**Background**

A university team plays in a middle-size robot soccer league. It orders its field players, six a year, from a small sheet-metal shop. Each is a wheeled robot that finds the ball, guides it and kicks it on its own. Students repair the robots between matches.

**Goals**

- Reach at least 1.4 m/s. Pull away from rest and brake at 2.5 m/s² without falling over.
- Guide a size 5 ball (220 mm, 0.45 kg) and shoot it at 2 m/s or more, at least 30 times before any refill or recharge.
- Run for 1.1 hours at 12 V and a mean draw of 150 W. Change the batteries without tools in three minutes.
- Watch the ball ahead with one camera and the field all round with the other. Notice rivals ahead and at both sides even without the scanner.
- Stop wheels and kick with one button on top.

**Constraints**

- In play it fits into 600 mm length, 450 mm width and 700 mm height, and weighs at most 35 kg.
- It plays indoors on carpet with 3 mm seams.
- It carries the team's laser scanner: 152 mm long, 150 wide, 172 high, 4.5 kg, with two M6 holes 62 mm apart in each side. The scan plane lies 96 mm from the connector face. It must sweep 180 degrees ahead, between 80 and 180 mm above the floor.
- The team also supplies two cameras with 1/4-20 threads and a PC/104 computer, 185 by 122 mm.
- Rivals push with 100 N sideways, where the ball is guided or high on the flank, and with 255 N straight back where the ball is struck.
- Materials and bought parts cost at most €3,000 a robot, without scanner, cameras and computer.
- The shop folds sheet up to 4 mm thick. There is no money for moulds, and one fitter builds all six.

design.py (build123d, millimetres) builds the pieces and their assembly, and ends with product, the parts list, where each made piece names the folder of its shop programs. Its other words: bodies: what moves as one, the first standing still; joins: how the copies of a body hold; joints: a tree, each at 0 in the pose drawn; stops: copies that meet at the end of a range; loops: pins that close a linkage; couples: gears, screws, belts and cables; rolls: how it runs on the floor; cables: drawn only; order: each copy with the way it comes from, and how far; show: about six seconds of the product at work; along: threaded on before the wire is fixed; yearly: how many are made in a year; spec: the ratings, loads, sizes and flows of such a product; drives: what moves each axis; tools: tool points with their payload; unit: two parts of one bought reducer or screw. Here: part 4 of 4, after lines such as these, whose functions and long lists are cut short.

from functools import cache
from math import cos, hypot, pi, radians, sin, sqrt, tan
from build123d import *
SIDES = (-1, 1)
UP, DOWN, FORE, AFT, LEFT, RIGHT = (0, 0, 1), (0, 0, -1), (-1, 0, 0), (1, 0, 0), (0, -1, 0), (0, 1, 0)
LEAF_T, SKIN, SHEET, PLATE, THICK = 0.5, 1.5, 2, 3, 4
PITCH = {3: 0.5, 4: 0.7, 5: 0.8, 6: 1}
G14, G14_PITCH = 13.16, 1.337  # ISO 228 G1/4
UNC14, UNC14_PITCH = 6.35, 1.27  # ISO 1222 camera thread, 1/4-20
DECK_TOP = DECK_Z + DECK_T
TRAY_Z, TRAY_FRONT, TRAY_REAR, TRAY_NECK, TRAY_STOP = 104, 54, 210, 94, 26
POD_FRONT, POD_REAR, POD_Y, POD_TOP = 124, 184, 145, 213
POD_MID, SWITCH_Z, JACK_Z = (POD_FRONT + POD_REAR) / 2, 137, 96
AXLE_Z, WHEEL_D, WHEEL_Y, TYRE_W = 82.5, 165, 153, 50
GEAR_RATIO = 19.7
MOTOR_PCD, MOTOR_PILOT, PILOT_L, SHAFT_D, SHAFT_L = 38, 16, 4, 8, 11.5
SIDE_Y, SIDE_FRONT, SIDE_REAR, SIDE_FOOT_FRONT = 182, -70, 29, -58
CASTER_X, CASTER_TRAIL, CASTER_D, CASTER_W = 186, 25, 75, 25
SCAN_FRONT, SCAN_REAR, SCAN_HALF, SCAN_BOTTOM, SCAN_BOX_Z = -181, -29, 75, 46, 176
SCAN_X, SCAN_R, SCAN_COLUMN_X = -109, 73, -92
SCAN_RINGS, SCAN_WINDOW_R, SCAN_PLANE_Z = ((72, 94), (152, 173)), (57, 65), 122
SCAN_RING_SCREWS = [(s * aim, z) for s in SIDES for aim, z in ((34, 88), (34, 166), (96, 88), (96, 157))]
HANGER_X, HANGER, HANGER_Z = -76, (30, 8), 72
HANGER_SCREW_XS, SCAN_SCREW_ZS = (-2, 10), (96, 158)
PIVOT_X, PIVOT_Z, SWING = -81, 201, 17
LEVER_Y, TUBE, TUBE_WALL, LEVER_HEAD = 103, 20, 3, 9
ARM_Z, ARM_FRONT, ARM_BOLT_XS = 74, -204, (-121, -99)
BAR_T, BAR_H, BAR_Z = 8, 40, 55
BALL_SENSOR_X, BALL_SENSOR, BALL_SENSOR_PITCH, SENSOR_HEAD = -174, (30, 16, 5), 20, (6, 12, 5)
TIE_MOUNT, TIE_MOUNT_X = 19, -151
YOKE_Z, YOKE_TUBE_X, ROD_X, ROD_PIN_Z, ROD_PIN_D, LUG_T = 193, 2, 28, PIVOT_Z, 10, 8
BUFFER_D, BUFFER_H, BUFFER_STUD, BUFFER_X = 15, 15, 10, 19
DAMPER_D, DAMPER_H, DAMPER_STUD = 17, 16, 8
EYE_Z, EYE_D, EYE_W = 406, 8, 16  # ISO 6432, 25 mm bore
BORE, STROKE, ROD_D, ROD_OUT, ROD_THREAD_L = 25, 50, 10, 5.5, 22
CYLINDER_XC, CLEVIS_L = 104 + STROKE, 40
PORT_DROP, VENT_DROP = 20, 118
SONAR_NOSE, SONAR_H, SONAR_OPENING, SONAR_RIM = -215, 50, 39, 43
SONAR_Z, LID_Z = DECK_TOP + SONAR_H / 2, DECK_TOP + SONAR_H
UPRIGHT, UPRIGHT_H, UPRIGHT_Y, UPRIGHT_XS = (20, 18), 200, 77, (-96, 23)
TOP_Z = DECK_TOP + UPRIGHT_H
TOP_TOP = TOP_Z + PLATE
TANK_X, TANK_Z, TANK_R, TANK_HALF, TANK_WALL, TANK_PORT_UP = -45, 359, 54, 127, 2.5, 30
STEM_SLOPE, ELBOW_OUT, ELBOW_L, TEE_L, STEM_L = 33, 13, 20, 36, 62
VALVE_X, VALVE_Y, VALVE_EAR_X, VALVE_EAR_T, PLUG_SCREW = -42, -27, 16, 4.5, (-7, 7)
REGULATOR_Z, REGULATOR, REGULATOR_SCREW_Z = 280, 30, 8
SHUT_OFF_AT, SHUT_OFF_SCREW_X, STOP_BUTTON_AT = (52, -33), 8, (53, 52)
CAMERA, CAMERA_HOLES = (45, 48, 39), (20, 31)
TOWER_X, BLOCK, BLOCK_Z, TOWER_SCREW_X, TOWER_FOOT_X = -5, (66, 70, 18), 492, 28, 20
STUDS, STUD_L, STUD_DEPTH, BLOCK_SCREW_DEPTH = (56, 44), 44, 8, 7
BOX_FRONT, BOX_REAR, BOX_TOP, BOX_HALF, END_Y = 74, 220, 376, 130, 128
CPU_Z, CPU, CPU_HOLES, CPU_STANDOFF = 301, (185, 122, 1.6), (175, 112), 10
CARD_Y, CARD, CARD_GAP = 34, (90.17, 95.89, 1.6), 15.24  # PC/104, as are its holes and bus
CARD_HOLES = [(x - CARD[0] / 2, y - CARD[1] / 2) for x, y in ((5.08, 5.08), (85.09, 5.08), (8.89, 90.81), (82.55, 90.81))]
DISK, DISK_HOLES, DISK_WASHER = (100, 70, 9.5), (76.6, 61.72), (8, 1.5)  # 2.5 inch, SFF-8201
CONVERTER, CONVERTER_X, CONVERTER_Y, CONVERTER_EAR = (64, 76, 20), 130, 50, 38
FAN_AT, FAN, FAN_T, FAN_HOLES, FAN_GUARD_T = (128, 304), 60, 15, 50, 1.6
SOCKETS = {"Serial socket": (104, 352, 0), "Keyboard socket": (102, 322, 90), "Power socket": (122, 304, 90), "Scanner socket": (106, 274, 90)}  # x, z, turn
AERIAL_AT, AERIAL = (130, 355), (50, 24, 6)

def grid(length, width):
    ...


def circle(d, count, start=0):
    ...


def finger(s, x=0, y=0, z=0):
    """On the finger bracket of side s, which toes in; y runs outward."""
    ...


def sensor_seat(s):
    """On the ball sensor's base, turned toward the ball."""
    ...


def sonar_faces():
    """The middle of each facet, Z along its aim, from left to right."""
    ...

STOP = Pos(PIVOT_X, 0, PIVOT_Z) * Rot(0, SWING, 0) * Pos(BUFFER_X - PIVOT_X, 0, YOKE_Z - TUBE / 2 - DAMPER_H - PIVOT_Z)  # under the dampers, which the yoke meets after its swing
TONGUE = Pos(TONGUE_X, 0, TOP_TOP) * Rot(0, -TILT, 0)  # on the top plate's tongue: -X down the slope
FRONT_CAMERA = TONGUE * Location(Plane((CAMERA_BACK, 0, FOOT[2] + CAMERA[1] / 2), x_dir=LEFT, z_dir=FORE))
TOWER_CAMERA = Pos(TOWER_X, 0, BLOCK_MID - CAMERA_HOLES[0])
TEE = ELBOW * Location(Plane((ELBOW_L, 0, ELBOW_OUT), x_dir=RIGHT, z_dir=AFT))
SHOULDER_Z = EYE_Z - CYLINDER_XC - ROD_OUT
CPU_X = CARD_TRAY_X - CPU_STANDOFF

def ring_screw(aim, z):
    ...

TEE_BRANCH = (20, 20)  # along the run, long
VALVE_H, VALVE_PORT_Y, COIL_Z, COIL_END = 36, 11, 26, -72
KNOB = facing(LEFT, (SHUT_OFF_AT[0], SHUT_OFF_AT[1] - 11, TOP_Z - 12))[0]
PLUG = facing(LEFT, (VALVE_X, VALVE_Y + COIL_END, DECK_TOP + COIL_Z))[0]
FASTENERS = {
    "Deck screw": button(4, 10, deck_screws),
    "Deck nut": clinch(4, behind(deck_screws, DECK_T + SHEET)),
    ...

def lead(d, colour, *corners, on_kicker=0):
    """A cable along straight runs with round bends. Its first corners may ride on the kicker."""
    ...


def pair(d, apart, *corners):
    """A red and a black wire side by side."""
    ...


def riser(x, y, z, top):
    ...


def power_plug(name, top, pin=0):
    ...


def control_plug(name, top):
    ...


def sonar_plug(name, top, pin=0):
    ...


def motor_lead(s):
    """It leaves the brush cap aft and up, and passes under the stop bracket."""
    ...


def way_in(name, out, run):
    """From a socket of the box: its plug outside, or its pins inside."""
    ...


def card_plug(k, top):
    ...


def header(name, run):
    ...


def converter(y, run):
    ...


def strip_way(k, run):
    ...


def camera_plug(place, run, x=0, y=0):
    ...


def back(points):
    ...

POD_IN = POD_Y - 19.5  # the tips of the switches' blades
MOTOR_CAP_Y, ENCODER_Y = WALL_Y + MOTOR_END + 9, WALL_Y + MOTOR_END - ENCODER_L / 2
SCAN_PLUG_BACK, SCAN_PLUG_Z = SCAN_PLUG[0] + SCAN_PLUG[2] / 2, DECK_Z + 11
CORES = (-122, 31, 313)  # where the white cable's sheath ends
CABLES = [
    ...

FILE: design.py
    *[wire for s, name in zip(SIDES, ("left charge", "right charge"))
      for wire in pair(1.5, (-1.5, 0, 1.5), (POD_MID, s * (POD_Y - 13), JACK_Z), (POD_MID, s * 126.6, JACK_Z), (POD_MID, s * 126.6, 122), (POD_MID - 5, s * 115, 123), (91, s * 115, 117),
                       (91, s * 115, 97), *back(power_plug(name, 96)))],
    lead(3, "grey", (POD_MID, POD_IN, SWITCH_Z), (POD_MID, 108, SWITCH_Z), (86, 108, 128), (86, 105, 87), *back(power_plug("button", 87))),
    # Drive
    *[lead(5, "black", *power_plug(name, 111), *back(motor_lead(s))) for s, name in zip(SIDES, ("left motor", "right motor"))],
    *[lead(3, "grey", *control_plug(name, 120), *back(riser(0, s * ENCODER_Y, AXLE_Z + 26, 120))) for s, name in zip(SIDES, ("left encoder", "right encoder"))],
    lead(2.5, "grey", *power_plug("ribbon", 84), *back(control_plug("ribbon", 84))),
    # Stop button, valve and ball sensors
    lead(3.5, "black", *power_plug("stop", 91), (78, 112, 91), (66, 114, 140), (66, 114, 270), *back(riser(*STOP_BUTTON_AT, TOP_TOP - 36, 360))),
    lead(4, "black", *power_plug("valve", 80), (48, -115, 125), (48, -115, 247), (20, -146, 247), (VALVE_X, -146, DECK_TOP + COIL_Z), (PLUG * Pos(0, 0, 32)).position),
    *[lead(2, "yellow", (sensor_seat(s) * Pos(SENSOR_HEAD[0] / 2, 0, 2.5)).position, (-160, s * (LEVER_Y + 3), 98), (TIE_MOUNT_X - 4, s * 87, 92), (TIE_MOUNT_X + 2, s * 87, 77),
           (-130, s * 89.5, 83), (PIVOT_X - 5, s * 89.5, 83), (PIVOT_X - 5, s * 89.5, 178), (-55, s * 89.5, 178), (-40, s * 89.5, 116), (46, s * 89.5, 116), *back(control_plug(name, 100 + 2 * s)), on_kicker=7)
      for s, name in zip(SIDES, ("left sensor", "right sensor"))],
    # Sonar
    lead(4.5, "grey", *control_plug("sonar", 80), (51, 108, 120), (51, 108, 256), (-5, 93, 230), (-110, 93, 229), (-125, 65, 254), *back(sonar_plug("control", 254))),
    *[lead(1.2, colour, *sonar_plug(k, SONAR_Z + 2 * s + 8 * (k % 2), 0.5 - 1.5 * s), *[(-154, 14 * k - 49, SONAR_Z + 2 * s + 8 * (k % 2))] * (k in (1, 6)),
           *[(face * Pos(0, 18.9 * s, -z)).position for z in (16, SKIN + 9)])
      for k, face in enumerate(sonar_faces()) for s, colour in zip(SIDES, ("red", "black"))],
    # Computer box
    *pair(3, (3, 3, 0), *power_plug("box", 80), (64, -112, 120), (64, -112, 234), (66, -146, 238), (92, -156, 242), (112, -156, 280), *back(way_in("Power socket", True, 14))),
    *pair(2.5, (-2, 2, 2), *way_in("Power socket", False, 14), (92, -100, 285), (92, -80, 246), converter(-CONVERTER_Y - 30, 0)[0]),
    *pair(2.5, (0, 0, 3), *way_in("Power socket", False, 30), (108, 0, 275), *back(converter(CONVERTER_Y - 30, 18))),
    *pair(2.5, (0, 3, 0), *converter(30 - CONVERTER_Y, 14), (106, -40, 266), (150, -70, 262), *back(header("supply", 14))),
    lead(3.5, "grey", *converter(CONVERTER_Y + 30, 14), (92, 70, 280), (92, -60, 264), *back(way_in("Scanner socket", False, 24))),
    lead(3.5, "grey", *way_in("Scanner socket", True, 13), (156, -150, 254), (125, -142, 229), (60, -138, 229), (-5, -124, 236), (-5, 32, 226), (SCAN_PLUG_BACK, 32, SCAN_PLUG_Z)),
    lead(5, "grey", (SCAN_PLUG_BACK, 50, SCAN_PLUG_Z), (40, 54, SCAN_PLUG_Z), (62, 54, 246), (102, 54, 246), (102, 44, 368), *back(card_plug(2, 368))),
    lead(4, "grey", *control_plug("serial", 80), (62, 103, 120), (62, 103, 238), (60, 76, 252), (86, 66, 254), (86, 0, 252), (150, 0, 249), *back(header("serial", 18))),
    lead(1, "grey", *header("disk", 8), (CPU_X - 18, -40, 370), (211, -30, 370), (211, -30, CPU_Z + DISK[1] / 2)),
    *[lead(1, "grey", *way_in(name, False, 14), (150, -88, z), (CPU_X - CPU[2], -88, z)) for name, z in (("Serial socket", 345), ("Keyboard socket", 322))],
    *pair(1.4, (0, 0, 1.5), (FAN_AT[0] + 17, END_Y - SHEET - FAN_T, FAN_AT[1] - 28), (FAN_AT[0] + 17, 98, FAN_AT[1] - 28), (170, 88, 262), (CPU_X - CPU[2], 88, 262)),
    lead(2.5, "black", *card_plug(3, 362), (AERIAL_AT[0], 100, AERIAL_AT[1]), (AERIAL_AT[0], END_Y - 5, AERIAL_AT[1])),
    # Cameras
    lead(6, "white", *power_plug("strip", 80), (53, -103, 120), (53, -103, 258), (-5, -96, 229), (-62, -94, 228), (-70, -56, 245), (-96, -58, 294), (-107, -26, 322), (-117, 17, 325), CORES),
    lead(1.6, "red", CORES, (-118, 24, 304), (-110, 8, 300), *back(strip_way(0, 9))),
    lead(1.6, "black", CORES, (-116, 32, 302), (-109, 18, 296), *back(strip_way(1, 9))),
    *[lead(1.6, colour, *strip_way(k, 11 + 3 * k), *back(strip_way(k + 4, 11 + 3 * k))) for k, colour in enumerate(("red", "black"))],
    *[lead(1.6, colour, *strip_way(k, 7), (-114, -12, 302 - 8 * k), (-112, -30, 297 - 7 * k), (-100, -20, 282 - 2 * k), (-80, 58 + 2 * k, 282 - 2 * k),
           (48 + 2 * k, 58 + 2 * k, 282 - 2 * k), (60, 10 + 2 * k, 380), (60, 10 + 2 * k, 434),
           (30, 10 + 2 * k, 434), (-50, 8 + 2 * k, 434), *back(camera_plug(FRONT_CAMERA, 20, -2 - 2 * k))) for k, colour in enumerate(("red", "black"))],
    *[lead(1.6, colour, *strip_way(4 + k, 7), (-100, 54 + 6 * k, 288), (-80, 62 + 2 * k, 288), (54, 62 + 2 * k, 288), (53 + 2 * k, 14.5, 380), (53 + 2 * k, 14.5, 450 + 2 * k),
           *back(camera_plug(TOWER_CAMERA, 23 - 2 * k, 2 * k - 1, 3)))
      for k, colour in enumerate(("red", "black"))],
    *[lead(4, "black", *card_plug(k, 366), (card_plug(k, 366)[0][0], y, 366), (108, y, 362 - 4 * k), (92, y, 340), (x, y, 340), (x, y, 438 + 6 * k), *ends)
      for k, (x, y, ends) in enumerate(((57.5, 3, [(-46, -2, 436), *back(camera_plug(FRONT_CAMERA, 30, 2))]), (52.5, 7, back(camera_plug(TOWER_CAMERA, 29, 0, -2)))))],
    # Air: tank, shut-off, regulator, valve, cylinder
    lead(8, "black", *[(TEE * Pos(TEE_BRANCH[1] + u, 0, TEE_BRANCH[0])).position for u in (0, 16)], (-15, -140, 296), (64, -134, 312), (64, -33, 332), *back(riser(SHUT_OFF_AT[0] + 6, SHUT_OFF_AT[1], TOP_Z - 30, 375))),
    lead(8, "black", *riser(SHUT_OFF_AT[0] - 6, SHUT_OFF_AT[1], TOP_Z - 30, 372), *back(riser(48, -UPRIGHT_Y, REGULATOR_Z + 23, 323))),
    lead(8, "blue", *riser(48, -UPRIGHT_Y, REGULATOR_Z - 23, 228), (14, -38, 228), (-12, VALVE_Y - 24, 244), (VALVE_X + 20, VALVE_Y - 24, DECK_TOP + 22)),
    lead(8, "black", *riser(VALVE_X, VALVE_Y + VALVE_PORT_Y, DECK_TOP + VALVE_H + 8, 292), (-4, 30, 292), (ROD_X, 42, 315), *back(riser(ROD_X, 26.5, EYE_Z - PORT_DROP - 14, 350))),
]


# ---------------------------------------------------------------- product

BLACK, BARE, STEEL = "#161616 paint", "aluminium", "steel"
SHEET_ALU, BAR_ALU, TUBE_ALU, MILD_STEEL = "aluminium 5052-H32", "aluminium 6061-T6", "aluminium 6063-T6", "mild steel S235"
MADE = {
    **dict.fromkeys(("Deck", "Left wall", "Right wall", "Floor", "Battery hood", "Battery door", "Pod", "Left wheel plate", "Right wheel plate", "Left side plate",
                     "Right side plate", "Left side skid", "Right side skid", "Cap flange"), (SHEET_ALU, BLACK)),
    "Gusset": (MILD_STEEL, BLACK),
    **dict.fromkeys(("Top plate", "Tower plate", "Shade", "Box cover", "Box front", "Left box end", "Right box end"), (SHEET_ALU, BLACK)),
    **dict.fromkeys(("Sonar band", "Sonar lid"), (SHEET_ALU, "#4c4c4a paint")),
    **dict.fromkeys(("Finger plate", "Shelf", "Backing ring", "Shade disc", "Card tray"), (SHEET_ALU, BARE)),
    **dict.fromkeys(("Front upright", "Rear upright", "Camera block", "Scanner hanger", "Kicker bar", "Kicker post"), (BAR_ALU, BLACK)),
    "Yoke lug": (MILD_STEEL, BLACK),
    **dict.fromkeys(("Bearing cap", "Cross beam"), (BAR_ALU, BLACK)),
    **dict.fromkeys(("Bearing housing", "Bearing spacer", "Pivot fork", "Stop bracket", "Eye block", "Shelf spacer", "Mirror neck", "Mirror collar", "Mirror cap"), (BAR_ALU, BARE)),
    **dict.fromkeys(("Lever", "Yoke arm", "Yoke tube"), (MILD_STEEL, BLACK)),  # cold-drawn tube with square corners; the yoke takes the blow on the dampers
    "Kicker arm": (TUBE_ALU, BLACK),
    **dict.fromkeys(("Upper bracket tube", "Lower bracket tube", "Arm sleeve", "Upper sleeve", "Lower sleeve"), (TUBE_ALU, BARE)),
    **dict.fromkeys(("Power board", "Controller board", "Sonar board", "Battery board"), ("FR4", "green plastic")),
    **dict.fromkeys(("Eye pin", "Rod pin"), ("steel C45", "blackened steel")),
    "Skid": ("acetal (POM)", "black plastic"), "Hood liner": ("PET", "white plastic"),
    "Door pad": ("foam", "dark grey foam"), "Battery contact": ("phosphor bronze", STEEL),
    "Finger": (TUBE_ALU, BLACK), "Axle": ("steel C45", STEEL), "Battery tray": ("galvanised steel DX51D", "zinc steel"),
    "Hub": ("PA12", "black plastic"), "Finger tip": ("PA12", "#8d9090 plastic"), "Tip sleeve": ("rubber EPDM", "#8d9090 rubber"),
    "Bush": ("acetal (POM)", "white plastic"), "Camera foot": ("acetal (POM)", "white plastic"), "Disk washer": ("rubber EPDM", "black rubber"),
    "Mirror plate": ("acrylic", "clear"), "Clear tube": ("acrylic", "clear"), "Mirror": ("brass C360", "chrome"), "Needle": ("brass C360", BLACK),
    "Left pivot fork": (BAR_ALU, BARE),
}


def thread(male, d, pitch, start, end):
    return {"male": male, "d": d, "pitch": pitch, "from": list(start), "to": list(end)}


def tapped(d, depth, way, points, pitch=None):
    """The tapped holes of a face that looks along the way."""
    return [thread(False, d, pitch or PITCH[d], Vector(*p), Vector(*p) - Vector(way) * depth) for p in points]


def shank(d, pitch, length, start=0):
    return [thread(True, d, pitch, (0, 0, -start), (0, 0, -length))]


def unit(name, finish, grams, material="steel", threads=()):
    return {"bought": name, "finish": finish, "material": material, "grams": grams, **({"threads": list(threads)} if threads else {})}


GEARMOTOR = "brushed DC motor 12 V 42 W, 0.71 ohm, 0.023 N m/A, with gearbox 19.7:1, cross-drilled shaft and 500-line encoder"
CASTER = "swivel plate castor 75 mm with double ball race, 50 kg"
SCANNER = "laser scanner 180 degrees, 24 V 20 W, with mirror motor"
AIR_CYLINDER = "single-acting air cylinder ISO 6432 with return spring, bore 25, stroke 50, 10 bar, with G1/8 elbow and breather"
BALL_EYE = "reflective infrared sensor with swivel head, 5 V 20 mA, 200 mm range, open collector"
SHUT_OFF = "3/2 shut-off valve with exhaust, 16 bar, for 8 mm hose"
PORT = shank(G14, G14_PITCH, 8)
BOUGHT = {
    "Battery": unit("sealed lead battery 12 V 9 Ah", "#3a3c40 plastic", 2700, "ABS"),
    "Battery strap": unit("self-adhesive polyester pull loop 25 x 1", "black plastic", 3, "PET"),
    "Hood trim": unit("self-adhesive insulating edge trim for 2 mm sheet", "black plastic", 5, "PVC"),
    "Main switch": unit("latching panel switch 12 mm, 24 V 10 A", "chrome", 12, "brass", shank(12, 0.75, 8)),
    "Motor button": unit("momentary panel button 12 mm, 24 V 1 A", "chrome", 12, "brass", shank(12, 0.75, 8)),
    "Charging socket": {"bought": "JACK 5.5x2.1", "finish": "chrome"},
    "Gearmotor case": unit(GEARMOTOR, "zinc steel", 400, threads=tapped(4, 10, UP, circle(MOTOR_PCD, 4, 45))),
    "Gearmotor rotor": unit(GEARMOTOR, "copper", 150),
    "Gearmotor output": unit(GEARMOTOR, STEEL, 27),
    "Encoder": unit(GEARMOTOR, "black plastic", 14, "PC"),
    "Code wheel": unit(GEARMOTOR, STEEL, 3),
    "Wall bearing inner ring": {"bought": "BEARING 6001"}, "Wall bearing outer ring": {"bought": "BEARING 6001"},
    "Cap bearing inner ring": {"bought": "BEARING 6800"}, "Cap bearing outer ring": {"bought": "BEARING 6800"},
    "Key": unit("parallel key DIN 6885 A 4 x 4 x 22", STEEL, 3),
    "Tyre": unit("solid ribbed tyre 165 x 50", "#666862 rubber", 520, "rubber"),
    "Caster plate": unit(CASTER, "zinc steel", 105), "Caster fork": unit(CASTER, "zinc steel", 95), "Caster wheel": unit(CASTER, "dark grey rubber", 85, "PP"),
    "Scanner": unit(SCANNER, "#101418 paint", 4300, "aluminium", [
        *(t for s in SIDES for t in tapped(6, 10, (0, s, 0), [(HANGER_X - SCAN_X, s * SCAN_HALF, z) for z in SCAN_SCREW_ZS])),
        *(thread(False, 4, PITCH[4], ring_screw(*at).position, (ring_screw(*at) * Pos(0, 0, -9)).position) for at in SCAN_RING_SCREWS)]),
    "Scanner window": unit(SCANNER, "#0c0a08 plastic", 40, "PC"), "Scanner mirror": unit(SCANNER, "chrome", 110, "aluminium"),
    "Ball sensor": unit(BALL_EYE, "white plastic", 3, "PA6"), "Sensor head": unit(BALL_EYE, "white plastic", 1, "PA6"),
    "Tie mount": unit("self-adhesive cable tie mount 19 x 19", "white plastic", 1, "ABS"),
    "Rest buffer": unit("rubber buffer 15 x 15 with M4 x 10 stud", "black rubber", 6, "rubber", shank(4, PITCH[4], BUFFER_STUD)),
    "End buffer": unit("elastomer buffer 17 x 16, profile damper for 6 J in 7 mm, with M4 screw", "black rubber", 4, "rubber", shank(4, PITCH[4], DAMPER_STUD)),
    "Cylinder": unit(AIR_CYLINDER, BARE, 200, "aluminium"),
    "Piston rod": unit(AIR_CYLINDER, "chrome", 90, threads=shank(ROD_D, 1.25, ROD_THREAD_L)),
    "Rod clevis": unit("rod clevis ISO 8140 M10 x 1.25", "zinc steel", 75, threads=tapped(ROD_D, 20, UP, [(0, 0, CLEVIS_L)], 1.25)),
    "Transducer": unit("electrostatic ultrasonic transducer 50 kHz, 43 mm", "gold", 8),
    "Terminal strip": unit("six-way terminal strip 10 A", "white plastic", 18, "PA6"),
    "Tank": unit("air receiver 2 litres, 16 bar, three G1/4 ports", "#1b1814 paint", 1000, "aluminium", [
        *tapped(6, 11, AFT, [(UPRIGHT_XS[1] - UPRIGHT[0] / 2 - TANK_X, s * UPRIGHT_Y, 0) for s in SIDES]),
        *tapped(G14, 9, LEFT, [(0, -TANK_HALF, 0), (0, -TANK_HALF, TANK_PORT_UP)], G14_PITCH), *tapped(G14, 9, RIGHT, [(0, TANK_HALF, 0)], G14_PITCH)]),
    "Tank plug": unit("blanking plug G1/4", "blackened steel", 20, threads=PORT),
    "Relief valve": unit("relief valve G1/4, 11 bar", "brass", 35, "brass", PORT),
    "Tank elbow": unit("swivel elbow G1/4 to M10 x 1", "#2a2a2a paint", 40, "brass", PORT + tapped(10, 7, AFT, [(ELBOW_L, 0, ELBOW_OUT)], 1)),
    "Tee": unit("tee M10 x 1 with branch for 8 mm hose", "#2a2a2a paint", 35, "brass", shank(10, 1, 6) + tapped(10, 7, UP, [(0, 0, TEE_L)], 1)),
    "Filling stem": unit("filling stem with check valve, M10 x 1, 16 bar", "#e4e4de paint", 28, "aluminium", shank(10, 1, 6)),
    "Shut-off valve": unit(SHUT_OFF, "black plastic", 25, "PBT", tapped(3, 7, UP, [(a * SHUT_OFF_SCREW_X, 0, 0) for a in SIDES])),
    "Shut-off knob": unit(SHUT_OFF, "red plastic", 2, "PBT"),
    "Regulator": unit("pressure regulator 16 bar in, 0 to 8 bar out, 1000 l/min, with locking knob and gauge", "black plastic", 110, "aluminium", tapped(4, 7, FORE, [(0, 0, a * REGULATOR_SCREW_Z) for a in SIDES])),
    "Kick valve": unit("3/2 solenoid valve, normally closed, 12 V 3 W, 8 bar, 1000 l/min, with silencer", "#2c2c2c paint", 190, "aluminium", tapped(3, 8, LEFT, [(PLUG_SCREW[0], COIL_END, COIL_Z + PLUG_SCREW[1])])),
    "Valve plug": unit("valve connector plug with cable gland", "#b8b8a4 plastic", 15, "PA6"),
    "Stop button": unit("latching emergency stop button 16 mm, normally closed, 24 V 3 A", "red plastic", 20, "PA6", shank(16, 1, 12)),
    "Camera": unit("colour CCD camera 12 V 2 W, CS mount", "white paint", 110, "aluminium",
                   tapped(25.4, 4, UP, [(0, 0, CAMERA[2])], 0.794) + tapped(UNC14, 7, LEFT, [(0, -CAMERA[1] / 2, z) for z in CAMERA_HOLES], UNC14_PITCH)),
    "Lens": unit("CS-mount lens", "#1e1e1c paint", 45, "aluminium", shank(25.4, 0.794, 3.5)),
    "Computer": unit("single-board computer 5 V 20 W with heat sink and PC/104 bus", "green plastic", 300, "FR4", tapped(3, 8, UP, [(x - CARD_Y, y, CPU[2] + CARD_GAP) for x, y in CARD_HOLES])),
    "Frame grabber": unit("PC/104 frame grabber card", "green plastic", 70, "FR4"),
    "Serial card": unit("PC/104 RS-422 card, 500 kbaud", "green plastic", 65, "FR4"),
    "Radio card": unit("PC/104 radio network card", "green plastic", 80, "FR4"),
    "Disk": unit("2.5 inch hard disk 5 V 2 W", STEEL, 100, "aluminium", tapped(3, 5, DOWN, [(x, y, 0) for x, y in grid(*DISK_HOLES)])),
    "Computer converter": unit("DC-DC converter 12 V to 5 V 50 W", BARE, 160, "aluminium"),
    "Scanner converter": unit("DC-DC converter 12 V to 24 V 50 W", BARE, 160, "aluminium"),
    "Fan": unit("fan 60 x 15, 5 V 1 W", "black plastic", 30, "PBT"),
    "Aerial": unit("self-adhesive flat aerial 2.4 GHz", "black plastic", 12, "ABS"),
    "Fan guard": unit("wire finger guard 60", "chrome", 9),
    **dict.fromkeys(("Serial socket", "Keyboard socket"), unit("9-pin D-shell panel socket", "chrome", 8)),
    "Power socket": unit("keyed two-pole panel socket with plug, 15 A", "white plastic", 7, "PA6"),
    "Scanner socket": unit("keyed three-pole panel socket with narrow plug, 5 A", "white plastic", 6, "PA6"),
    "Deck grommet": unit("open rubber grommet 32 x 26 for 4 mm sheet", "black rubber", 2, "rubber"),
    "Window grommet": unit("open rubber grommet 44 x 32 for 2 mm sheet", "black rubber", 2, "rubber"),
    "Top grommet": unit("open rubber grommet 20 for 3 mm sheet", "black rubber", 1, "rubber"),
    **{name: {"bought": standard, "finish": "zinc steel"} for name, (standard, _, _) in FASTENERS.items()},
}
for name, grams, threads in (
        ("Door screw", 6, shank(4, PITCH[4], 8)), ("Switch nut", 1, tapped(12, 2, DOWN, [(0, 0, 0)], 0.75)), ("Stop button nut", 3, tapped(16, 4, DOWN, [(0, 0, 0)], 1)),
        ("Pivot screw", 19, shank(6, 1, 41, 30)), ("Lid spacer", 10, tapped(3, 8, DOWN, [(0, 0, 0)]) + tapped(3, 8, UP, [(0, 0, SONAR_H)])),
        ("Card spacer", 2, shank(3, PITCH[3], 6) + tapped(3, 8, UP, [(0, 0, CARD_GAP)])), ("Drive pin", 0.5, ()),
        ("Front camera screw", 5, shank(UNC14, UNC14_PITCH, 12.7)), ("Tower camera screw", 6, shank(UNC14, UNC14_PITCH, 19))):
    BOUGHT[name] = unit(FASTENERS[name][0], "zinc steel", grams, threads=threads)


def every(*names):
    return [f"{name}-{k + 1}" for name in names for k in range(len(FASTENERS[name][2]))]


def half(k, *names):
    """The copies of these fasteners on the left side (k = 1) or on the right (k = 2)."""
    return [copy for name in names for all_ in [every(name)] for copy in all_[(k - 1) * len(all_) // 2:k * len(all_) // 2]]


def copies(name, count=2):
    return [f"{name}-{k + 1}" for k in range(count)]


def put(what, way, travel=40):
    return {"put": [what] if isinstance(what, str) else what, "from": list(way), "travel": travel}


def group(name, first, *steps):
    return {"group": name, "steps": [{"put": [first] if isinstance(first, str) else first}, *steps]}


def z_of(place):
    return tuple(round(v, 4) for v in Plane(place).z_dir)


def drive_in(*names, travel=None):
    """Steps that put these fasteners in along their own axes, those that lie the same way together."""
    steps = {}
    for name in names:
        for copy in every(name) if name in FASTENERS else [name]:
            kind, _, number = copy.rpartition("-")
            way = z_of(FASTENERS[kind][2][int(number) - 1])
            length = FASTENERS[kind][1]().bounding_box().size.Z
            steps.setdefault((kind, way), put([], way, travel or round(length) + 6))["put"].append(copy)
    return list(steps.values())


HAND = {1: "left", 2: "right"}
OUT = {1: LEFT, 2: RIGHT}
IN = {1: RIGHT, 2: LEFT}
WALL = {1: "Left wall-1", 2: "Right wall-1"}
WHEEL_PLATE = {1: "Left wheel plate-1", 2: "Right wheel plate-1"}
BOX_END = {1: "Left box end-1", 2: "Right box end-1"}
TOE = {k: tuple(-v for v in Plane(finger(s)).x_dir) for k, s in zip(HAND, SIDES)}
FINGER_IN = {k: tuple(-s * v for v in Plane(finger(s)).y_dir) for k, s in zip(HAND, SIDES)}
WALL_NUTS = {k: half(k, "Deck nut", "Pod nut", "Door nut", "Floor nut") for k in HAND}
END_NUTS = {k: half(k, "Box foot nut", "Cover nut", "Back nut", "Front nut") for k in HAND}

BODIES = {
    "frame": ["Deck-1"],
    **{f"{hand} wheel": [f"{name}-{k}" for name in ("Axle", "Gearmotor output", "Key", "Hub", "Tyre", "Hub clip", "Wall bearing inner ring", "Cap bearing inner ring", "Drive pin")]
       for k, hand in HAND.items()},
    **{f"{hand} rotor": [f"Gearmotor rotor-{k}", f"Code wheel-{k}"] for k, hand in HAND.items()},
    "caster fork": ["Caster fork-1"], "caster wheel": ["Caster wheel-1"], "scanner mirror": ["Scanner mirror-1"],
    "kicker": ["Yoke tube-1", "Yoke lug-1", "Kicker bar-1", *copies("Bush", 4), *copies("Arm sleeve", 4), *every("Lever screw", "Arm bolt", "Arm nut", "Ball sensor screw"),
               *(copy for name in ("Lever", "Yoke arm", "Kicker arm", "Kicker post", "Gusset", "Ball sensor", "Sensor head", "Tie mount") for copy in copies(name))],
    "cylinder": ["Cylinder-1"], "air knob": ["Shut-off knob-1"],
    "rod": ["Piston rod-1", "Rod nut-1", "Rod clevis-1", "Rod pin-1", "Rod clip-1"],
}

PRESSED_IN = [
    *((WALL_NUTS[k], WALL[k]) for k in HAND), *((half(k, "Guard nut", "Side skid nut"), WHEEL_PLATE[k]) for k in HAND),
    *((END_NUTS[k], BOX_END[k]) for k in HAND),
    (every("Board standoff")[:8] + every("Skid stud"), "Floor-1"), (every("Board standoff")[8:], "Deck-1"), (every("Tray nut", "Hood nut", "Caster stud"), "Battery tray-1"),
    (every("Strip nut"), "Sonar lid-1"), (every("Tower nut"), "Top plate-1"), (every("Small card tray nut", "Large card tray nut", "Computer standoff"), "Card tray-1"),
]
JOINS = [[copy, sheet, "press"] for nuts, sheet in PRESSED_IN for copy in nuts]
for k in HAND:  # the bearings' seats are k5 and K7, but the outer journal is g6, so that the guard slides off; the tyre is stretched over the rim's flange
    JOINS += [[f"{a}-{k}", f"{b}-{k}", how] for a, b, how in (
        ("Wall bearing inner ring", "Axle", "press"), ("Drive pin", "Gearmotor output", "press"), ("Wall bearing outer ring", "Bearing housing", "press"),
        ("Cap bearing outer ring", "Bearing cap", "press"), ("Tyre", "Hub", "press"), ("Hub clip", "Axle", "snap"),
        ("Yoke arm", "Lever", "weld"), ("Kicker post", "Kicker arm", "weld"), ("Lower bracket tube", "Finger plate", "weld"),  # TIG; between the cheeks the seam is bevelled by hand and dressed flush
        ("Finger tip", "Finger", "glue"), ("Tip sleeve", "Finger tip", "glue"), ("Tie mount", "Kicker arm", "glue"))]
    JOINS += [[f"Yoke arm-{k}", "Yoke tube-1", "weld"], [f"Kicker post-{k}", "Kicker bar-1", "weld"], [f"Kicker arm-{k}", "Kicker bar-1", "weld"]]  # TIG
    JOINS += [[f"Bush-{2 * k - a}", f"Lever-{k}", "press"] for a in (0, 1)] + [[f"Tie mount-{k + 2}", WALL[k], "glue"]]
JOINS += [["Yoke lug-1", "Yoke tube-1", "weld"],  # TIG
          ["Eye clip-1", "Eye pin-1", "snap"], ["Rod clip-1", "Rod pin-1", "snap"], ["Door pad-1", "Battery door-1", "glue"], ["Needle-1", "Mirror-1", "glue"],
          ["Aerial-1", "Right box end-1", "glue"], *([copy, "Battery hood-1", "glue"] for copy in (*copies("Hood liner", 5), "Hood trim-1")),
          *([copy, "Battery board-1", "solder"] for copy in copies("Battery contact", 6)), *([f"Battery strap-{k}", f"Battery-{k}", "glue"] for k in (1, 2, 3)),
          ["Mirror-1", "Mirror cap-1", "glue"], ["Clear tube-1", "Mirror collar-1", "glue"], ["Mirror cap-1", "Clear tube-1", "glue"],
          *([copy, "Sonar band-1", "glue"] for copy in copies("Transducer", 8)), ["Top grommet-1", "Top plate-1", "snap"], *([copy, "Deck-1", "snap"] for copy in copies("Deck grommet")),
          *([copy, sheet, "snap"] for copy, sheet in zip(copies("Window grommet", 4), (*WALL.values(), "Box front-1", "Box front-1")))]

def side_groups(k):
    """What is built aside for one side."""
    hand, out, inward = HAND[k], OUT[k], IN[k]
    motor = [f"{name}-{k}" for name in ("Gearmotor case", "Gearmotor rotor", "Gearmotor output", "Encoder", "Code wheel")]
    return [
        group(f"{hand} housing", f"Bearing housing-{k}", put([f"Wall bearing inner ring-{k}", f"Wall bearing outer ring-{k}"], inward), put(f"Axle-{k}", inward, 70),
              put(f"Bearing spacer-{k}", inward)),
        group(f"{hand} pod", f"Pod-{k}", put(("Main switch-1", "Motor button-1")[k - 1], out), put(f"Charging socket-{k}", out), *drive_in(f"Switch nut-{k}", f"Jack nut-{k}", travel=25)),
        group(f"{hand} motor", motor, put(f"Drive pin-{k}", AFT, 20)),
        group(f"{hand} side", WALL[k], *drive_in(*WALL_NUTS[k]), put([f"Window grommet-{k}", f"Tie mount-{k + 2}"], inward, 10), put(f"@{hand} motor", inward), put(f"@{hand} housing", out),
              *drive_in(*half(k, "Motor screw")), put(f"Key-{k}", AFT, 15), put(f"@{hand} pod", out), *drive_in(*half(k, "Pod screw"))),
        group(f"{hand} wheel", f"Hub-{k}", put(f"Tyre-{k}", out, 60)),
        group(f"{hand} cap", f"Bearing cap-{k}", put([f"Cap bearing inner ring-{k}", f"Cap bearing outer ring-{k}"], out)),
        group(f"{hand} guard", WHEEL_PLATE[k], *drive_in(*half(k, "Guard nut", "Side skid nut"))),
        group(f"{hand} finger", f"Finger plate-{k}", put(f"Lower bracket tube-{k}", out), put(f"Finger-{k}", FINGER_IN[k]), *drive_in(*half(k, "Finger bolt", "Finger nut"), travel=25),
              put(f"Finger tip-{k}", TOE[k], 50), put(f"Tip sleeve-{k}", TOE[k], 50)),
        group(f"{hand} box end", BOX_END[k], *drive_in(*END_NUTS[k]),
              *([put([f"{name}-1" for name in SOCKETS], out), *drive_in("Socket screw", "Socket nut")] if k == 1 else
                [put("Fan-1", inward), *drive_in("Fan screw"), put("Fan guard-1", inward), *drive_in("Fan nut"), put("Aerial-1", out)])),
    ]


ORDER = [
    *side_groups(1), *side_groups(2),
    group("hood", "Battery hood-1", put(copies("Hood liner", 5), AFT, 90), put("Hood trim-1", AFT, 15)),
    group("contacts", "Battery board-1", put(copies("Battery contact", 6), DOWN, 10)),
    *(group(f"battery {k}", f"Battery-{k}", put(f"Battery strap-{k}", (1, 0, 1), 20)) for k in (1, 2, 3)),
    group("stop", "Stop bracket-1", put(copies("End buffer"), z_of(STOP), 15)),
    group("tray", "Battery tray-1", *drive_in("Tray nut", "Hood nut"), put(every("Caster stud"), UP, 20), put(["Caster plate-1", "Caster fork-1", "Caster wheel-1"], DOWN),
          *drive_in("Caster nut"), put("@hood", UP), *drive_in("Hood screw")),
    group("floor", "Floor-1", put(every("Board standoff")[:8], DOWN, 15), put(every("Skid stud"), UP), put("Skid-1", DOWN), *drive_in("Skid washer", "Skid nut", travel=15),
          put(["Power board-1", "Controller board-1"], UP), *drive_in(*every("Board screw")[:8])),
    group("chassis", "@tray", put("@left side", LEFT, 140), put("@right side", RIGHT, 140), *drive_in("Tray screw"), put("@stop", UP, 100), *drive_in("Stop screw")),
    group("yoke", "Yoke tube-1", put("Yoke lug-1", AFT), put(copies("Yoke arm"), UP), put(copies("Lever"), FORE), put(["Bush-1", "Bush-3"], LEFT, 20), put(["Bush-2", "Bush-4"], RIGHT, 20)),
    group("bar", "Kicker bar-1", put(copies("Kicker post"), FORE), put(copies("Kicker arm"), AFT), put(copies("Arm sleeve", 4)[::2], AFT, 45), put(copies("Arm sleeve", 4)[1::2], AFT),
          put(copies("Gusset"), UP), *drive_in("Arm bolt", "Arm nut"), *(put([f"Ball sensor-{k}", f"Sensor head-{k}"], UP) for k in HAND), *drive_in("Ball sensor screw"), put(copies("Tie mount"), UP)),
    group("sonar", "Sonar band-1", *(put(f"Transducer-{k + 1}", [-v for v in z_of(face)], 15) for k, face in enumerate(sonar_faces()))),
    group("lid", "Sonar lid-1", *drive_in("Strip nut"), put("Terminal strip-1", UP), *drive_in("Strip screw")),
    group("mirror", "Mirror-1", put("Needle-1", DOWN), put("Mirror cap-1", UP), put("Shade disc-1", UP), put("Shade-1", UP), *drive_in("Shade screw"),
          put("Clear tube-1", DOWN, 60), put("Mirror collar-1", DOWN)),
    group("neck", "Mirror neck-1", put("Mirror plate-1", DOWN), put("Backing ring-1", DOWN), *drive_in("Neck screw")),
    group("cylinder", ["Cylinder-1", "Piston rod-1"], put("Rod nut-1", DOWN), put("Rod clevis-1", DOWN), put("Eye block-1", UP), put("Eye pin-1", LEFT, 50), put("Eye clip-1", AFT, 20),
          put("Cross beam-1", FORE), *drive_in("Eye screw")),
    group("top", "Top plate-1", *drive_in("Tower nut"), put("Top grommet-1", UP, 12), put(["Shut-off valve-1", "Shut-off knob-1"], DOWN), *drive_in("Shut-off screw"),
          put("Stop button-1", UP, 50), *drive_in("Stop button nut", travel=40), put("Camera foot-1", z_of(TONGUE)), put("Camera-1", z_of(TONGUE)), *drive_in("Front camera screw"),
          put("Lens-1", z_of(FRONT_CAMERA)), put(copies("Tower plate"), UP), *drive_in("Tower foot screw"), put("Camera block-1", UP), *drive_in("Block screw"),
          put("Camera-2", UP, 50), *drive_in("Tower camera screw"), put("Lens-2", UP), *drive_in("Mirror stud"), put(every("Levelling nut"), UP, 30), put(every("Mirror washer")[:4], UP, 30),
          put("@neck", UP, 50), put(every("Mirror washer")[4:], UP, 15), *drive_in("Mirror nut", travel=15), put("@mirror", UP, 30), *drive_in("Collar screw")),
    group("computer", "Card tray-1", *drive_in("Small card tray nut", "Large card tray nut"), put(every("Computer standoff"), AFT, 15), put(copies("Disk washer", 4), AFT), put("Disk-1", AFT),
          *drive_in("Disk screw"), put("Computer-1", FORE), *drive_in("Computer screw"),
          *(step for k, card in enumerate((*copies("Frame grabber"), "Serial card-1")) for step in (put(card, FORE), *drive_in(*every("Card spacer")[4 * k:4 * k + 4]))),
          put("Radio card-1", FORE), *drive_in("Card screw")),
    group("door", "Battery door-1", put("Door pad-1", FORE)),
    group("box", "@left box end", put("@computer", RIGHT, 60), put("@right box end", RIGHT), *drive_in("Small card tray screw", "Large card tray screw"),
          put("Box front-1", FORE), *drive_in("Front screw"), put(copies("Window grommet", 4)[2:], FORE, 10)),
    {"put": ["Deck-1"]}, put(copies("Deck grommet"), UP, 12), put(every("Board standoff")[8:12], DOWN, 15), put(every("Board standoff")[12:], UP, 15),
    put("Sonar board-1", UP), *drive_in(*every("Board screw")[8:12]),
    put(["Left pivot fork-1", "Pivot fork-1"], DOWN), *drive_in("Cheek screw"),
    put(copies("Scanner hanger"), DOWN), *drive_in("Hanger screw"), put(copies("Rest buffer"), DOWN), *drive_in("Rest buffer nut", "Lid spacer", "Spacer screw"),
    put(copies("Rear upright"), UP), *drive_in(*every("Upright foot screw")[2:]),
    put("Kick valve-1", UP), *drive_in("Valve screw"), put("Valve plug-1", LEFT), *drive_in("Plug screw"),
    put("Tank-1", FORE), *drive_in("Tank screw"), put(copies("Front upright"), FORE), *drive_in(*every("Upright foot screw")[:2]),
    put("Regulator-1", AFT), *drive_in("Regulator screw"),
    put(["Scanner-1", "Scanner window-1", "Scanner mirror-1"], DOWN, 180), *drive_in("Scanner screw", "Window screw"),
    put("@yoke", DOWN, 180), *drive_in("Pivot screw"), put("@bar", FORE, 120), *drive_in("Lever screw"),
    put("@cylinder", UP, 240), *drive_in("Beam screw"), {"put": ["Rod pin-1"], "path": [[0, -26, 0], [0, 0, 45]]}, put("Rod clip-1", UP, 35),
    put("@top", UP, 60), *drive_in("Upright top screw"),
    put(["Computer converter-1", "Scanner converter-1"], UP), *drive_in("Converter screw"), put("@box", UP, 220), *drive_in("Box foot screw"),
    put("Box cover-1", UP, 160), *drive_in("Cover screw", "Back screw"), put("@contacts", DOWN), *drive_in(*every("Board screw")[12:]),
    {"put": ["@sonar"], "path": [[0, 0, 5], [-140, 0, 0]]}, {"put": ["@lid"], "path": [[0, 0, 4], [-140, 0, 0]]}, *drive_in("Lid screw"),
    put("@chassis", DOWN, 200), *drive_in("Ear screw", "Deck screw"), put("@floor", DOWN, 60), *drive_in("Floor screw"),
    put(copies("Upper bracket tube"), DOWN), put("@left finger", DOWN), put("@right finger", DOWN),
    *(put([f"{name} sleeve-{2 * k - front}" for name in ("Upper", "Lower")], [v if front else -v for v in TOE[k]], 25) for k in HAND for front in (1, 0)),
    *drive_in("Bracket bolt", "Bracket nut"), put(copies("Shelf spacer"), UP), put("Shelf-1", UP), *drive_in("Shelf screw"),
    put("Tank plug-1", LEFT), put("Relief valve-1", RIGHT), put("Tank elbow-1", LEFT), put("Tee-1", z_of(TEE)), put("Filling stem-1", z_of(TEE)),
    put("@left wheel", LEFT, 60), put("@right wheel", RIGHT, 60), {"put": ["Hub clip-1"], "path": [[-12, 0, 0], [0, -30, 0]]}, {"put": ["Hub clip-2"], "path": [[-12, 0, 0], [0, 30, 0]]},
    put("@left cap", LEFT), put("@right cap", RIGHT), put("@left guard", LEFT), put("@right guard", RIGHT), put(["Left side plate-1", "Right side plate-1"], UP), *drive_in("Guard screw"),
    put("Cap flange-1", LEFT), put("Cap flange-2", RIGHT), *drive_in("Cap screw"),
    put("Left side skid-1", LEFT), put("Right side skid-1", RIGHT), *drive_in("Side skid screw"),
    *(put(f"@battery {k}", AFT, 170) for k in (1, 2, 3)), put("@door", AFT), *drive_in("Door screw"),
]

PIECES = {name: {"folder": name.lower().replace(" ", "_"), "material": material, "finish": finish} for name, (material, finish) in MADE.items()}
PIECES["Battery contact"]["flexible"] = True
PIECES["Camera block"]["threads"] = tapped(4, STUD_DEPTH, UP, [(x, y, BLOCK[2]) for x, y in grid(*STUDS)]) + [
    t for s in SIDES for t in tapped(4, BLOCK_SCREW_DEPTH, (0, s, 0), [(a * TOWER_SCREW_X, s * BLOCK[1] / 2, BLOCK[2] / 2) for a in SIDES])]
PISTON_FORCE = round(0.6 * pi * BORE ** 2 / 4) - 22  # N at 6 bar, less the spring
KICK_TORQUE = round(PISTON_FORCE * (ROD_X - PIVOT_X) / 1000)


def hinge(name, on, moves, at, axis, **more):
    return {"name": name, "type": "hinge", "on": on, "moves": moves, "at": list(at), "axis": list(axis), **more}


product = {
    "name": "Middle-size soccer robot",
    "yearly": 6,
    "pieces": {**PIECES, **BOUGHT},
    "bodies": BODIES,
    "joins": JOINS,
    "joints": [
        *(hinge(f"{hand} {what}", "frame", f"{hand} {what}", (0, s * WHEEL_Y, AXLE_Z), LEFT) for hand, s in zip(HAND.values(), SIDES) for what in ("wheel", "rotor")),
        hinge("caster swivel", "frame", "caster fork", (CASTER_X, 0, TRAY_Z), UP),
        hinge("caster wheel", "caster fork", "caster wheel", (CASTER_X + CASTER_TRAIL, 0, CASTER_D / 2), LEFT),
        hinge("scanner mirror", "frame", "scanner mirror", (SCAN_X, 0, SCAN_PLANE_Z), UP),
        hinge("kicker", "frame", "kicker", (PIVOT_X, 0, PIVOT_Z), RIGHT, range=[0, SWING]),
        hinge("air knob", "frame", "air knob", KNOB.position, LEFT, range=[0, 90], holds_by=["Shut-off valve-1", "Shut-off knob-1"]),
        # The loop sets these two: the cylinder swings 1.2 degrees, and the piston runs 32 of its 50; the buffers give 4.5 and 7.5 more, so it meets neither cap
        hinge("cylinder eye", "frame", "cylinder", (ROD_X, 0, EYE_Z), RIGHT),
        {"name": "piston", "type": "slide", "on": "cylinder", "moves": "rod", "at": [ROD_X, 0, SHOULDER_Z], "axis": list(DOWN)},
    ],
    "loops": [{"between": ["rod", "kicker"], "at": [ROD_X, 0, ROD_PIN_Z], "axis": list(RIGHT)}],
    "stops": [{"joint": "kicker", "at": 0, "between": ["Yoke arm-1", "Rest buffer-1"]}, {"joint": "kicker", "at": SWING, "between": ["Yoke arm-1", "End buffer-1"]}],
    "couples": [{"follows": f"{hand} rotor", "drive": f"{hand} wheel", "ratio": GEAR_RATIO, "between": [f"Gearmotor rotor-{k}", f"Gearmotor output-{k}"], "unit": True} for k, hand in HAND.items()],
    "drives": [  # braked harder than 1.8 m/s2, it nods two degrees onto its skid
        *({"joint": f"{hand} wheel", "by": [f"Gearmotor case-{k}", f"Gearmotor rotor-{k}"], "rated": 1.5, "peak": 4, "speed": 1110} for k, hand in HAND.items()),
        {"joint": "kicker", "by": ["Cylinder-1", "Piston rod-1"], "rated": KICK_TORQUE, "peak": KICK_TORQUE, "speed": 1300},  # through rod and yoke; the ball leaves at 2.5 m/s
        {"joint": "scanner mirror", "by": ["Scanner-1", "Scanner mirror-1"], "rated": 0.02, "peak": 0.05, "speed": 75 * 360},  # inside the bought unit; the torques are estimates
    ],
    "tools": [{"on": "Kicker bar-1", "at": [ARM_FRONT - BAR_T, 0, BAR_Z + BAR_H / 2], "payload_kg": 0.45}],
    "rolls": {"along": list(FORE), "wheels": [["left wheel", "Tyre-1"], ["right wheel", "Tyre-2"], ["caster wheel", "Caster wheel-1"]]},
    "cables": CABLES,
    "order": ORDER,
    "show": [
        {"move": {"roll": 350, "scanner mirror": 1080}, "seconds": 2},
        {"move": {"kicker": SWING}, "seconds": 0.3}, {"move": {"kicker": 0}, "seconds": 0.6},
        {"move": {"left wheel": -120, "right wheel": 120, "caster swivel": 90, "scanner mirror": 1800}, "seconds": 1.2},
        {"move": {"left wheel": 0, "right wheel": 0, "caster swivel": 0, "roll": 600, "scanner mirror": 2520}, "seconds": 1.4},
        {"move": {"kicker": SWING}, "seconds": 0.3}, {"move": {"kicker": 0}, "seconds": 0.6},
    ],
    "spec": {
        "grams": 27400,
        "volts": 12, "watts": 150, "run_hours": 1.1,
        "flows": [{"of": "air", "bar": 10, "in": [TANK_X, 0, TANK_Z], "out": list((TEE * Pos(TEE_BRANCH[1] - 1, 0, TEE_BRANCH[0])).position), "bore": 4}],
        "loads": [{"in": "Tank-1", "bar": 10}, {"on": "Kicker bar-1", "newtons": 255, "way": list(AFT)},
                  {"on": "Finger tip-1", "newtons": 100, "way": list(LEFT)}, {"on": "Left side plate-1", "newtons": 100, "way": list(RIGHT), "at": [-20, -SIDE_Y, TOP_Z]}],
    },
}
